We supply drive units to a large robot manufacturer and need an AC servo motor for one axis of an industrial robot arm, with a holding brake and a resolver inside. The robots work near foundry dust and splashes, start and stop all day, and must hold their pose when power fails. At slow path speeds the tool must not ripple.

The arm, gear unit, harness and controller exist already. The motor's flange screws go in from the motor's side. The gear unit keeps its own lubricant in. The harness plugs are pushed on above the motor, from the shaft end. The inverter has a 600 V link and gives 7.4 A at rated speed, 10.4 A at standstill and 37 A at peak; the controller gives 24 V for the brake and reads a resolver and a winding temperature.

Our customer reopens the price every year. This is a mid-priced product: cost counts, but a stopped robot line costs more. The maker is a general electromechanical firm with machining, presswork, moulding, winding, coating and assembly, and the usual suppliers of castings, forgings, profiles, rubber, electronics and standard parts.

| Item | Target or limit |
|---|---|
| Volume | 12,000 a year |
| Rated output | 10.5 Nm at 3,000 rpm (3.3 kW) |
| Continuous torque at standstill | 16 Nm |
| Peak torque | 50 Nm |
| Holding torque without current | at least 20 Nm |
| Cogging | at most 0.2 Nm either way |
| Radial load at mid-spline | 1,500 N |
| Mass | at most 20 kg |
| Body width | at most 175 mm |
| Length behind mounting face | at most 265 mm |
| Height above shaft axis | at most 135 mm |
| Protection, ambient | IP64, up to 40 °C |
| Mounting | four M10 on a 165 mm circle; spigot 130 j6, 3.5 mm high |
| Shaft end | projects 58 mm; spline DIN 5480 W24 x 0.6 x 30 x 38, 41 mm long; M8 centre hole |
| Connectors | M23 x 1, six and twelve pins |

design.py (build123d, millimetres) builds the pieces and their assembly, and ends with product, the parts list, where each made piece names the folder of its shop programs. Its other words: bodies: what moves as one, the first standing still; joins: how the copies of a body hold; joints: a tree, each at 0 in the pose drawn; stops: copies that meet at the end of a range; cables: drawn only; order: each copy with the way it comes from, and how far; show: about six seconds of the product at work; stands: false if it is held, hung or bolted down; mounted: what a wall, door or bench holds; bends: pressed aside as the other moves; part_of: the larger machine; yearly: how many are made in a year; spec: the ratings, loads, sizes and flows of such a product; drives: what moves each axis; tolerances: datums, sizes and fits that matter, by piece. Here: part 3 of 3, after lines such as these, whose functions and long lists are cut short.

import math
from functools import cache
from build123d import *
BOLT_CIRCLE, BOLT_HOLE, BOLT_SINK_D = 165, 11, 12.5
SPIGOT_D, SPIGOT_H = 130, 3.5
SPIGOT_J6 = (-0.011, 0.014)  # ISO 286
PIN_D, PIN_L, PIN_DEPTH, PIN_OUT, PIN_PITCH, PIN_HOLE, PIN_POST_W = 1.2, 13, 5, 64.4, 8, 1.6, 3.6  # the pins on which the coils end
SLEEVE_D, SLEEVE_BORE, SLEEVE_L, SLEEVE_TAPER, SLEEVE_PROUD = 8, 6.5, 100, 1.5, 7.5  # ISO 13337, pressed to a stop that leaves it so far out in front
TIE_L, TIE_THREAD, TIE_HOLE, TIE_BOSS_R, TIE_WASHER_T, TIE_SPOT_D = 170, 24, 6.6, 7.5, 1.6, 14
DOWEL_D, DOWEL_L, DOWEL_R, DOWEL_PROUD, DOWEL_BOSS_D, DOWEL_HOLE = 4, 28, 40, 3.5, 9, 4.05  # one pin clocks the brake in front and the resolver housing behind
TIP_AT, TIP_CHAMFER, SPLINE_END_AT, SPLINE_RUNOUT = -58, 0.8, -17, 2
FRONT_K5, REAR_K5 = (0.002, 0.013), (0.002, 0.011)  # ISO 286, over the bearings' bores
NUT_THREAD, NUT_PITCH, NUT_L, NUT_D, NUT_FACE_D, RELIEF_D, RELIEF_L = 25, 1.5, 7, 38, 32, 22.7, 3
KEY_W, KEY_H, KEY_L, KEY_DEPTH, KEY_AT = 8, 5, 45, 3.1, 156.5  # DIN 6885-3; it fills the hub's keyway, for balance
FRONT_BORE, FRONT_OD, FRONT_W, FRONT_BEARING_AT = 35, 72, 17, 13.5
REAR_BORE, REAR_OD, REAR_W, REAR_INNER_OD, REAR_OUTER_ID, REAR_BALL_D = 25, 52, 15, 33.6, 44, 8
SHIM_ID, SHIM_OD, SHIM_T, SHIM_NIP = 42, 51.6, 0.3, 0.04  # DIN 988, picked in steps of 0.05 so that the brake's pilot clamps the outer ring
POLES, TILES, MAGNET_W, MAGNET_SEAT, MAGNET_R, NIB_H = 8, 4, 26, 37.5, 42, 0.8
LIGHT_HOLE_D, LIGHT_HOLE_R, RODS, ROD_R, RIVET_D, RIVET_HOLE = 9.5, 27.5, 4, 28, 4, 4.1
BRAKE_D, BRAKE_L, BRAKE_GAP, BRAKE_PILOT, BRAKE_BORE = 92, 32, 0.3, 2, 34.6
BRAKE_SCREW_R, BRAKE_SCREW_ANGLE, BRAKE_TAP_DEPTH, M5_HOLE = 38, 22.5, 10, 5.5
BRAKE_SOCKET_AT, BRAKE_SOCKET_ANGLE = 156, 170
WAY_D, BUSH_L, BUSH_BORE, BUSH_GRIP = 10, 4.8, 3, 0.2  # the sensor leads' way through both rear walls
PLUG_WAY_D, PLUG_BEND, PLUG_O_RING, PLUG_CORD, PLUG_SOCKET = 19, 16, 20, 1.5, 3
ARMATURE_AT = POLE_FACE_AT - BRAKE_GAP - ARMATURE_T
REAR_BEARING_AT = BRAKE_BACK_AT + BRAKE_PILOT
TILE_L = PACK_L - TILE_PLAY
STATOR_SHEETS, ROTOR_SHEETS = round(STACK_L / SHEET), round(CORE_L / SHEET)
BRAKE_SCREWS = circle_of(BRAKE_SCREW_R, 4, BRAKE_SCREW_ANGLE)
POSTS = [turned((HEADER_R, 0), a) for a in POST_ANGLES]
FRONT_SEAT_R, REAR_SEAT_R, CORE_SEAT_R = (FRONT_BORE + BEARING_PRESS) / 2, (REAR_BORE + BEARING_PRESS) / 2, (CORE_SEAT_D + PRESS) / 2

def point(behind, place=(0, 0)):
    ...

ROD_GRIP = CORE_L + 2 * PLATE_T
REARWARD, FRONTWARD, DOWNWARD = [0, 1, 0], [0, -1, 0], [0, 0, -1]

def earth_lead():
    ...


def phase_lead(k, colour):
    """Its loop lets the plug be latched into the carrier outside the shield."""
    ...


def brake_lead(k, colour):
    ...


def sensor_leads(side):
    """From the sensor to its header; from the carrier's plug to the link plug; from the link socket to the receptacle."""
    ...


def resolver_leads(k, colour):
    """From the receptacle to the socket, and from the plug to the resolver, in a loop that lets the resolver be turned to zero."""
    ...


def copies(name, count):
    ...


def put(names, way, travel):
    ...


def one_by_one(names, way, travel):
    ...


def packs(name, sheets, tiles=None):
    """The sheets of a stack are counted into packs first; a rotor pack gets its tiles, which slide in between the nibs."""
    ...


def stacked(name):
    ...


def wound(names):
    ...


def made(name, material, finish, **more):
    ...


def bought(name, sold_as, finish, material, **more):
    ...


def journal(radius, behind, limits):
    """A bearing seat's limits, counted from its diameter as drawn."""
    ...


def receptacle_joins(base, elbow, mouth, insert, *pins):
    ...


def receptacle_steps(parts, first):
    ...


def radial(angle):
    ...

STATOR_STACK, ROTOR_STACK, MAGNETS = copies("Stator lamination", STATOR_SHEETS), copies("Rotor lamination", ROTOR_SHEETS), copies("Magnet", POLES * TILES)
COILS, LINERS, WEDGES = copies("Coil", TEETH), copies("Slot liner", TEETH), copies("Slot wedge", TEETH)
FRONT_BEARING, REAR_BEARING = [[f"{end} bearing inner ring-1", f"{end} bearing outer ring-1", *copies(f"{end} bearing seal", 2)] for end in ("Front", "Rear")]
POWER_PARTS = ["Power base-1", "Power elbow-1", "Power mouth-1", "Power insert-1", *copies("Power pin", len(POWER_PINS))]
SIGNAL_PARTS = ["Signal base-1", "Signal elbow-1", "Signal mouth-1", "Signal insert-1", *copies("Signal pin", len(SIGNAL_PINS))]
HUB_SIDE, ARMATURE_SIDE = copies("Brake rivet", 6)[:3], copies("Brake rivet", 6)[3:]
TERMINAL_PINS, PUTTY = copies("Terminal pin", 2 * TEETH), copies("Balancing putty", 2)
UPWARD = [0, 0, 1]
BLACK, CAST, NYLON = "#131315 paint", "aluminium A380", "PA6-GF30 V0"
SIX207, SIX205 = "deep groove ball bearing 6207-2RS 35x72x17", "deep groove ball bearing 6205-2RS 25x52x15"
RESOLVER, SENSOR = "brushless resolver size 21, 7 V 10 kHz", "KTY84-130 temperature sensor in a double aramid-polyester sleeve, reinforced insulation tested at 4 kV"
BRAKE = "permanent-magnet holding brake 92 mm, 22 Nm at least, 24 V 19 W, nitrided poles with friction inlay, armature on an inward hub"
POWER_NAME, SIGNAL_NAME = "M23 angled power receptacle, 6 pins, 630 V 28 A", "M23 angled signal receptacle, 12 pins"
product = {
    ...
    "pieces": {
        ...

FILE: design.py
        **made("End insulator", "PPS-GF40", "#d9d4c3 plastic"),  # class H, and UL 94 V-0 by nature: the coil heads lie on it
        **made("Slot liner", "PPSU", "#d8b46a plastic"),
        **made("Slot wedge", "PET", "white plastic"),  # a class F laminate, polyester between aramid paper
        **made("Ring board", "FR4", "green"),
        **made("Shaft", "alloy steel 42CrMo4", "steel"),
        **made("Rotor lamination", "electrical steel M400-50A", "steel"),
        **made("Rotor end plate", "aluminium 6061-T6", "aluminium"),
        **made("Bandage ring", "stainless steel 304", "stainless steel"),
        **made("Lead carrier", "PBT-GF30 V0", "black plastic"),
        **made("Resolver clamp", "steel C45", "zinc steel"),
        **made("Rating label", "PET", "#b4b8bc plastic"),
        **made("Red dot", "PET", "#b8403c plastic"),
        **made("Warning label", "PET", "#e6b422 plastic"),
        **bought("Coil", "enamelled copper wire 0.63 mm, class H, 132 turns", "copper", "copper", grams=82),
        **bought("Magnet", f"NdFeB magnet tile N38UH {MAGNET_W}x{TILE_L:g}x4.5", "nickel", "steel", grams=14),
        **bought("Balancing putty", "two-part epoxy balancing putty", "#3d6b4a plastic", "epoxy", grams=0.35),
        **bought("Brake body", BRAKE, "blackened steel", "nitrided steel", grams=1100,
                 threads=[{"male": False, "d": 5, "pitch": 0.8, "from": [*p, BRAKE_L], "to": [*p, BRAKE_L - BRAKE_TAP_DEPTH]} for p in BRAKE_SCREWS]),
        **bought("Brake lining", BRAKE, "#5b4a3a plastic", "phenolic laminate", grams=6),
        **bought("Brake armature", BRAKE, "steel", "nitrided steel"),
        **bought("Brake hub", BRAKE, "blackened steel", "steel C45"),
        **bought("Brake spring", BRAKE, "steel", "spring steel", flexible=True),
        **bought("Brake rivet", BRAKE, "steel", "steel"),
        **bought("Bandage", "glass fibre banding tape with epoxy resin, 0.3 mm", "#c9c08a plastic", "glass fibre", grams=13),
        **bought("Temperature sensor", SENSOR, "white plastic", "PPS-GF40"),
        **bought("Sensor sleeve", SENSOR, "white plastic", "PET"),
        **bought("Terminal pin", f"knurled winding terminal pin {PIN_D}x{PIN_L}, tinned", "tin", "phosphor bronze"),
        # The ring board runs nearly as hot as the winding, so both headers and the plug on the phase pins are of class F grades
        **bought("Phase header", "keyed blind-mate board header, 3 poles, 5.7 pitch, 600 V 23 A, class F", "black plastic", "PPS-GF40"),
        **bought("Phase plug", "keyed blind-mate panel plug, 3 poles, 5.7 pitch, 600 V 23 A, class F", "black plastic", "PEI"),
        **bought("Sensor header", "keyed blind-mate crimp header, 2 poles, 3 pitch, class F", "white plastic", "PPS-GF40"),
        **bought("Sensor plug", "keyed blind-mate panel plug, 2 poles, 3 pitch", "white plastic", NYLON),
        **bought("Brake plug", "keyed latching plug, 2 poles, 3 pitch, 5 A", "black plastic", NYLON),
        **bought("Link plug", "keyed latching plug, 2 poles, 2 pitch", "white plastic", NYLON),
        **bought("Link socket", "keyed crimp socket with mounting peg, 2 poles, 2 pitch", "white plastic", NYLON),
        **bought("Resolver plug", "keyed latching plug, 6 poles, 2 pitch", "white plastic", NYLON),
        **bought("Resolver socket", "keyed crimp socket with mounting peg, 6 poles, 2 pitch", "white plastic", NYLON),

        **bought("Tie screw", f"long socket head cap screw, DIN 912 form, M6 x {TIE_L}, 8.8", BLACK, "steel",
                 threads=[{"male": True, "d": 6, "pitch": 1, "from": [0, 0, TIE_THREAD - TIE_L], "to": [0, 0, -TIE_L]}]),
        **bought("Dowel sleeve", f"spring pin ISO 13337 {SLEEVE_D}x{SLEEVE_L}", "blackened steel", "spring steel"),
        **bought("Front bearing inner ring", SIX207, "steel", "bearing steel 100Cr6", grams=80),
        **bought("Front bearing outer ring", SIX207, "steel", "bearing steel 100Cr6", grams=200),
        **bought("Front bearing seal", SIX207, "#2458b0 plastic", "rubber NBR", grams=4),
        **bought("Rear bearing inner ring", SIX205, "steel", "bearing steel 100Cr6", grams=36),
        **bought("Rear bearing outer ring", SIX205, "steel", "bearing steel 100Cr6", grams=88),
        **bought("Rear bearing seal", SIX205, "#2458b0 plastic", "rubber NBR", grams=2),
        **bought("Bearing shim", f"shim ring DIN 988 42x52x{SHIM_T}", "steel", "steel"),
        **bought("Circlip", "circlip DIN 472 72x2.5", "blackened steel", "spring steel", flexible=True),
        **bought("Snap ring", "shaft circlip, snap ring SW 35x1.5", "blackened steel", "spring steel", flexible=True),
        **bought("Wave spring", "wave spring washer 71.4x62.4x0.5, 5 waves, free height 3", "blackened steel", "spring steel", flexible=True),
        **bought("Locknut", "self-locking slotted nut M25x1.5", "zinc steel", "steel", threads=[{"male": False, "d": NUT_THREAD, "pitch": NUT_PITCH, "from": [0, 0, 0], "to": [0, 0, NUT_L]}]),
        **bought("Key", f"parallel key DIN 6885-3 {KEY_W}x{KEY_H}x{KEY_L}", "steel", "steel C45"),
        **bought("Lead bush", f"slit rubber lead bush {WAY_D}x{BUSH_BORE}", "black rubber", "rubber FKM"),
        **bought("Earth lug", "flag ring terminal M4, 1.5 mm2", "tin", "copper"),
        **bought("Contact washer", "serrated lock washer DIN 6798 A 4.3", "zinc steel", "spring steel"),
        **bought("Resolver stator", RESOLVER, "stainless steel", "steel", grams=150),
        **bought("Resolver rotor", RESOLVER, "steel", "steel", grams=75),
        **bought("Resolver washer", "washer ISO 7094 M6", "zinc steel", "steel"),
        **bought("Power base", POWER_NAME, BLACK, "zinc"),
        **bought("Power elbow", POWER_NAME, BLACK, "zinc"),
        **bought("Power mouth", POWER_NAME, "nickel", "zinc", grams=16),
        **bought("Power insert", POWER_NAME, "#7a1f1c plastic", NYLON, grams=4),
        **bought("Power pin", POWER_NAME, "gold", "brass C360"),
        **bought("Signal base", SIGNAL_NAME, BLACK, "zinc"),
        **bought("Signal elbow", SIGNAL_NAME, BLACK, "zinc"),
        **bought("Signal mouth", SIGNAL_NAME, "nickel", "zinc", grams=16),
        **bought("Signal insert", SIGNAL_NAME, "#5a5648 plastic", NYLON, grams=3),
        **bought("Signal pin", SIGNAL_NAME, "gold", "brass C360"),
        "Dowel pin": {"bought": f"ISO2338 {DOWEL_D}x{DOWEL_L}"},
        "Tie washer": {"bought": "ISO7089 M6", "finish": BLACK},
        "Receptacle O-ring": {"bought": f"ORING {PLUG_O_RING}x{PLUG_CORD}", "material": "rubber FKM"},
        # Every metric screw but the earth screw carries a thread-locking patch (DIN 267-27), which these names leave out
        "Housing screw": {"bought": "ISO4762 M4x35", "finish": BLACK},
        "Cover screw": {"bought": "ISO4762 M4x16", "finish": BLACK},
        "Receptacle screw": {"bought": "ISO4762 M3x10", "finish": BLACK},
        "Brake screw": {"bought": "ISO4762 M5x12"},
        "Earth washer": {"bought": "DIN137 M4"},
        "Earth screw": {"bought": "ISO4762 M4x10", "finish": "zinc steel"},
        "Resolver screw": {"bought": "ISO4762 M6x16"},
        "Clamp screw": {"bought": "ISO4762 M3x8"},
        "Board screw": {"bought": "TAPPING 2.9x9.5"},
        "Carrier screw": {"bought": "TAPPING 2.9x13"},
        "Tie rod": {"bought": f"RIVET {RIVET_D}x{ROD_GRIP:g}"},  # longer than stock rivets: cut from rivet wire, and headed at both ends in place
    },
    "bodies": {
        "frame": ["Front shield-1"],
        "rotor": ["Shaft-1", *ROTOR_STACK, *MAGNETS, *copies("Rotor end plate", 2), *copies("Tie rod", RODS), "Bandage-1", *copies("Bandage ring", 2), *PUTTY,
                  "Front bearing inner ring-1", "Snap ring-1", "Rear bearing inner ring-1", "Locknut-1", "Key-1", "Brake hub-1", "Brake spring-1", *HUB_SIDE,
                  "Resolver rotor-1", "Resolver washer-1", "Resolver screw-1"],
        "armature": ["Brake armature-1", *ARMATURE_SIDE],
    },
    "joins": [
        *[[a, b, "weld"] for a, b in zip(STATOR_STACK, STATOR_STACK[1:])],  # laser seams along the valleys
        # The sleeves grip the stack too, and a film of liquid sealant closes both its faces
        *[[sleeve, shield, "press"] for sleeve in copies("Dowel sleeve", 4) for shield in ("Front shield-1", "Rear shield-1")],
        ["Dowel pin-1", "Rear shield-1", "press"],
        ["End insulator-1", STATOR_STACK[0], "glue"], ["End insulator-2", STATOR_STACK[-1], "glue"], ["Sensor sleeve-1", "Coil-1", "glue"],
        *[[liner, "End insulator-2", "glue"] for liner in LINERS],
        *[[piece, liner, "glue"] for piece, liner in zip(COILS + WEDGES, 2 * LINERS)],
        *[[pin, "End insulator-2", "press"] for pin in TERMINAL_PINS],
        *[[pin, held, "solder"] for pin, coil in zip(TERMINAL_PINS, 2 * COILS) for held in (coil, "Ring board-1")],
        ["Phase header-1", "Ring board-1", "solder"], ["Sensor header-1", "Ring board-1", "press"],
        *[[f"{name} plug-1", f"{holder}-1", "snap"] for name, holder in
          (("Phase", "Lead carrier"), ("Sensor", "Lead carrier"), ("Brake", "Brake body"), ("Link", "Link socket"), ("Resolver", "Resolver socket"))],
        *[[f"{name} socket-1", "Resolver housing-1", "press"] for name in ("Link", "Resolver")],
        *[[piece, "Shaft-1", "press"] for piece in [*ROTOR_STACK, *copies("Rotor end plate", 2), "Front bearing inner ring-1", "Rear bearing inner ring-1"]],
        *[[tile, ROTOR_STACK[int((k % TILES + 0.5) * ROTOR_SHEETS / TILES)], "glue"] for k, tile in enumerate(MAGNETS)],
        *[[piece, "Bandage-1", "glue"] for piece in [*MAGNETS, *copies("Rotor end plate", 2), *copies("Bandage ring", 2)]],
        *[[dab, plate, "glue"] for dab, plate in zip(PUTTY, copies("Rotor end plate", 2))],
        *[[bush, wall, "press"] for bush, wall in zip(copies("Lead bush", 2), ("Rear shield-1", "Resolver housing-1"))],
        # A receptacle is sold assembled: its elbow swivels stiffly behind a retaining ring, and insert and crimped pins click in
        *[join for parts in (POWER_PARTS, SIGNAL_PARTS) for join in receptacle_joins(*parts)],
        ["Rating label-1", STATOR_STACK[STATOR_SHEETS // 4], "glue"], ["Red dot-1", "Front shield-1", "glue"], ["Warning label-1", "Rear shield-1", "glue"],
    ],
    "joints": [
        {"name": "shaft", "type": "hinge", "on": "frame", "moves": "rotor", "at": point(0), "axis": REARWARD},
        {"name": "brake", "type": "slide", "on": "rotor", "moves": "armature", "at": point(ARMATURE_AT), "axis": REARWARD, "range": [0, BRAKE_GAP]},
    ],
    "stops": [{"joint": "brake", "at": BRAKE_GAP, "between": ["Brake armature-1", "Brake body-1"]}, {"joint": "brake", "at": 0, "between": ["Brake armature-1", "Brake hub-1"]}],
    "bends": [["Brake spring-1", rivet_copy] for rivet_copy in ARMATURE_SIDE],
    "drives": [
        {"joint": "shaft", "by": ["Coil-1", "Magnet-1"], "rated": 10.5, "peak": 50, "speed": 3000 * 6, "brake": True},
    ],
    # Inverter in the robot's cabinet, 600 V link, 7.4 A rated and 37 A peak: three power pins, 1.5 mm2 leads, phase plug and header, ring board, four coils a phase in parallel, star point.
    # The fuses and the overcurrent trip are the inverter's; the motor has none.
    # Protective earth: centre power pin, 1.5 mm2 lead, lug, and a screw of its own with spring and contact washers, on a bare pad of the rear shield.
    # Brake output of the controller, 24 V 0.8 A, cut by its stop circuit: two power pins, 0.5 mm2 leads, brake plug, socket on the brake's body.
    # Resolver input of the controller, 7 V 10 kHz 50 mA: six signal pins for excitation, sine and cosine, resolver socket and plug.
    # Temperature input of the controller, 2 mA: two signal pins, link socket and plug, sensor plug and header, sleeved sensor on a coil head.
    "cables": [
        earth_lead(),
        *[phase_lead(*one) for one in enumerate(("brown", "black", "grey"))],
        *[brake_lead(*one) for one in enumerate(("red", "blue"))],
        *[one for side in (-0.6, 0.6) for one in sensor_leads(side)],
        *[one for pair in enumerate(("red", "black", "yellow", "blue", "orange", "grey")) for one in resolver_leads(*pair)],
    ],
    "order": [
        {"group": "board", "steps": [put("Ring board-1", REARWARD, 10), put(["Phase header-1", "Sensor header-1"], REARWARD, 10)]},
        {"group": "insulator", "steps": [put("End insulator-2", REARWARD, 10), put(TERMINAL_PINS, REARWARD, 10)]},
        *packs("stator", STATOR_STACK), *packs("rotor", ROTOR_STACK, MAGNETS),
        {"group": "stator", "steps": [
            *stacked("stator"), put(copies("Dowel sleeve", 4) + LINERS, REARWARD, 88),
            put("End insulator-1", FRONTWARD, 8), put("@insulator", REARWARD, 13), wound(COILS), put(WEDGES, FRONTWARD, 102),
            put(["Sensor sleeve-1", "Temperature sensor-1"], REARWARD, 15), put("@board", REARWARD, 10), put(copies("Board screw", 4), REARWARD, 25)]},
        {"group": "core", "steps": [
            put("Rotor end plate-1", REARWARD, 10), *stacked("rotor"), put("Rotor end plate-2", REARWARD, 5), put(copies("Tie rod", RODS), REARWARD, 90)]},
        {"group": "rotor", "steps": [
            put("@core", REARWARD, 10), put("Shaft-1", FRONTWARD, 195),
            wound(["Bandage-1"]), put("Bandage ring-1", FRONTWARD, 95), put("Bandage ring-2", REARWARD, 115), put("Key-1", radial(0), 10),
            put(["Brake hub-1", "Brake spring-1", "Brake armature-1", *HUB_SIDE, *ARMATURE_SIDE], REARWARD, 100),
            put(PUTTY[0], FRONTWARD, 95), {"put": PUTTY[1:], "path": [[0, 8, 0], [-30, 0, 0]]},
            # The brake is held released at 24 V until its screws are tight; a feeler checks its gap once the locknut is on
            put(["Brake body-1", "Brake lining-1"], REARWARD, 85), put(REAR_BEARING, REARWARD, 50), put("Locknut-1", REARWARD, 35),
            put(FRONT_BEARING, FRONTWARD, 95), put("Snap ring-1", FRONTWARD, 80)]},
        {"group": "front", "steps": [put("Front shield-1", FRONTWARD, 10), put("Circlip-1", FRONTWARD, 20), put("Wave spring-1", REARWARD, 30)]},
        {"group": "carrier", "steps": [put("Lead carrier-1", REARWARD, 10), put(["Phase plug-1", "Sensor plug-1"], REARWARD, 40)]},
        # The rear shield is wired while it is empty. Each receptacle comes with its leads, whose plugs and lug go down through the hole in its pad
        put("Rear shield-1", REARWARD, 10), put("Dowel pin-1", REARWARD, 35), put("Receptacle O-ring-1", UPWARD, 10), *receptacle_steps(POWER_PARTS, 1),
        *one_by_one(["Contact washer-1", "Earth lug-1", "Earth washer-1", "Earth screw-1"], FRONTWARD, 80),
        put("@carrier", FRONTWARD, 70), put(copies("Carrier screw", len(POSTS)), REARWARD, 35), put("Lead bush-1", REARWARD, 30), put("Bearing shim-1", FRONTWARD, 90),
        put("@rotor", FRONTWARD, 115), put(copies("Brake screw", 4), REARWARD, 50),
        {"put": ["Brake plug-1"], "path": [[8 * v for v in radial(BRAKE_SOCKET_ANGLE)], [0, -60, 0]]},
        # The dowel sleeves guide the stator's last 12 mm, and its headers meet the carrier's plugs in the last 6.5
        put("@stator", FRONTWARD, 205), put("@front", FRONTWARD, 100), put(copies("Tie washer", 4), REARWARD, 25), put(copies("Tie screw", 4), REARWARD, 192),
        put("Housing gasket-1", REARWARD, 35), put("Resolver housing-1", REARWARD, 35), put(copies("Housing screw", 4), REARWARD, 50), put("Lead bush-2", REARWARD, 35),
        put(["Resolver stator-1", "Resolver rotor-1"], REARWARD, 35), put("Resolver washer-1", REARWARD, 10), put("Resolver screw-1", REARWARD, 25),
        put(copies("Resolver clamp", 3), REARWARD, 20), put(copies("Clamp screw", 3), REARWARD, 25),
        put("Receptacle O-ring-2", UPWARD, 10), *receptacle_steps(SIGNAL_PARTS, 5), put(["Link socket-1", "Resolver socket-1"], REARWARD, 35),
        {"put": ["Link plug-1"], "path": [[-8, 0, 0], [0, 35, 0]]}, {"put": ["Resolver plug-1"], "path": [[8, 0, 0], [0, 35, 0]]},
        put("Cover gasket-1", REARWARD, 15), put("End cover-1", REARWARD, 15), put(copies("Cover screw", 4), REARWARD, 25),
        put(["Rating label-1", "Red dot-1"], UPWARD, 10), put("Warning label-1", [1, 0, 0], 10),
    ],
    "show": [{"move": {"shaft": 720}, "seconds": 2.2}, {"move": {"brake": BRAKE_GAP}, "seconds": 0.3}, {"move": {"brake": 0}, "seconds": 0.3},
             {"move": {"shaft": -360}, "seconds": 2.2}, {"move": {"shaft": 0}, "seconds": 1}],
    "tolerances": {
        "Front shield": {"features": [{"at": [SPIGOT_D / 2, 0, -SPIGOT_H / 2], "size": list(SPIGOT_J6)}]},
        "Shaft": {"features": [journal(FRONT_SEAT_R, FRONT_BEARING_AT + FRONT_W / 2, FRONT_K5), journal(REAR_SEAT_R, REAR_BEARING_AT + REAR_W / 2, REAR_K5)]},
    },
    "spec": {"grams": 18000, "size": [155, 300, 197], "mates": [["Front shield-1", f"PCD {BOLT_CIRCLE}"]], "volts": 400, "watts": 3300, "ip": 64,
             "loads": [{"joint": "shaft", "newton_metres": 50}, {"on": "Shaft-1", "newtons": 1500, "way": DOWNWARD, "at": point((TIP_AT + SPLINE_END_AT) / 2)}]},
}
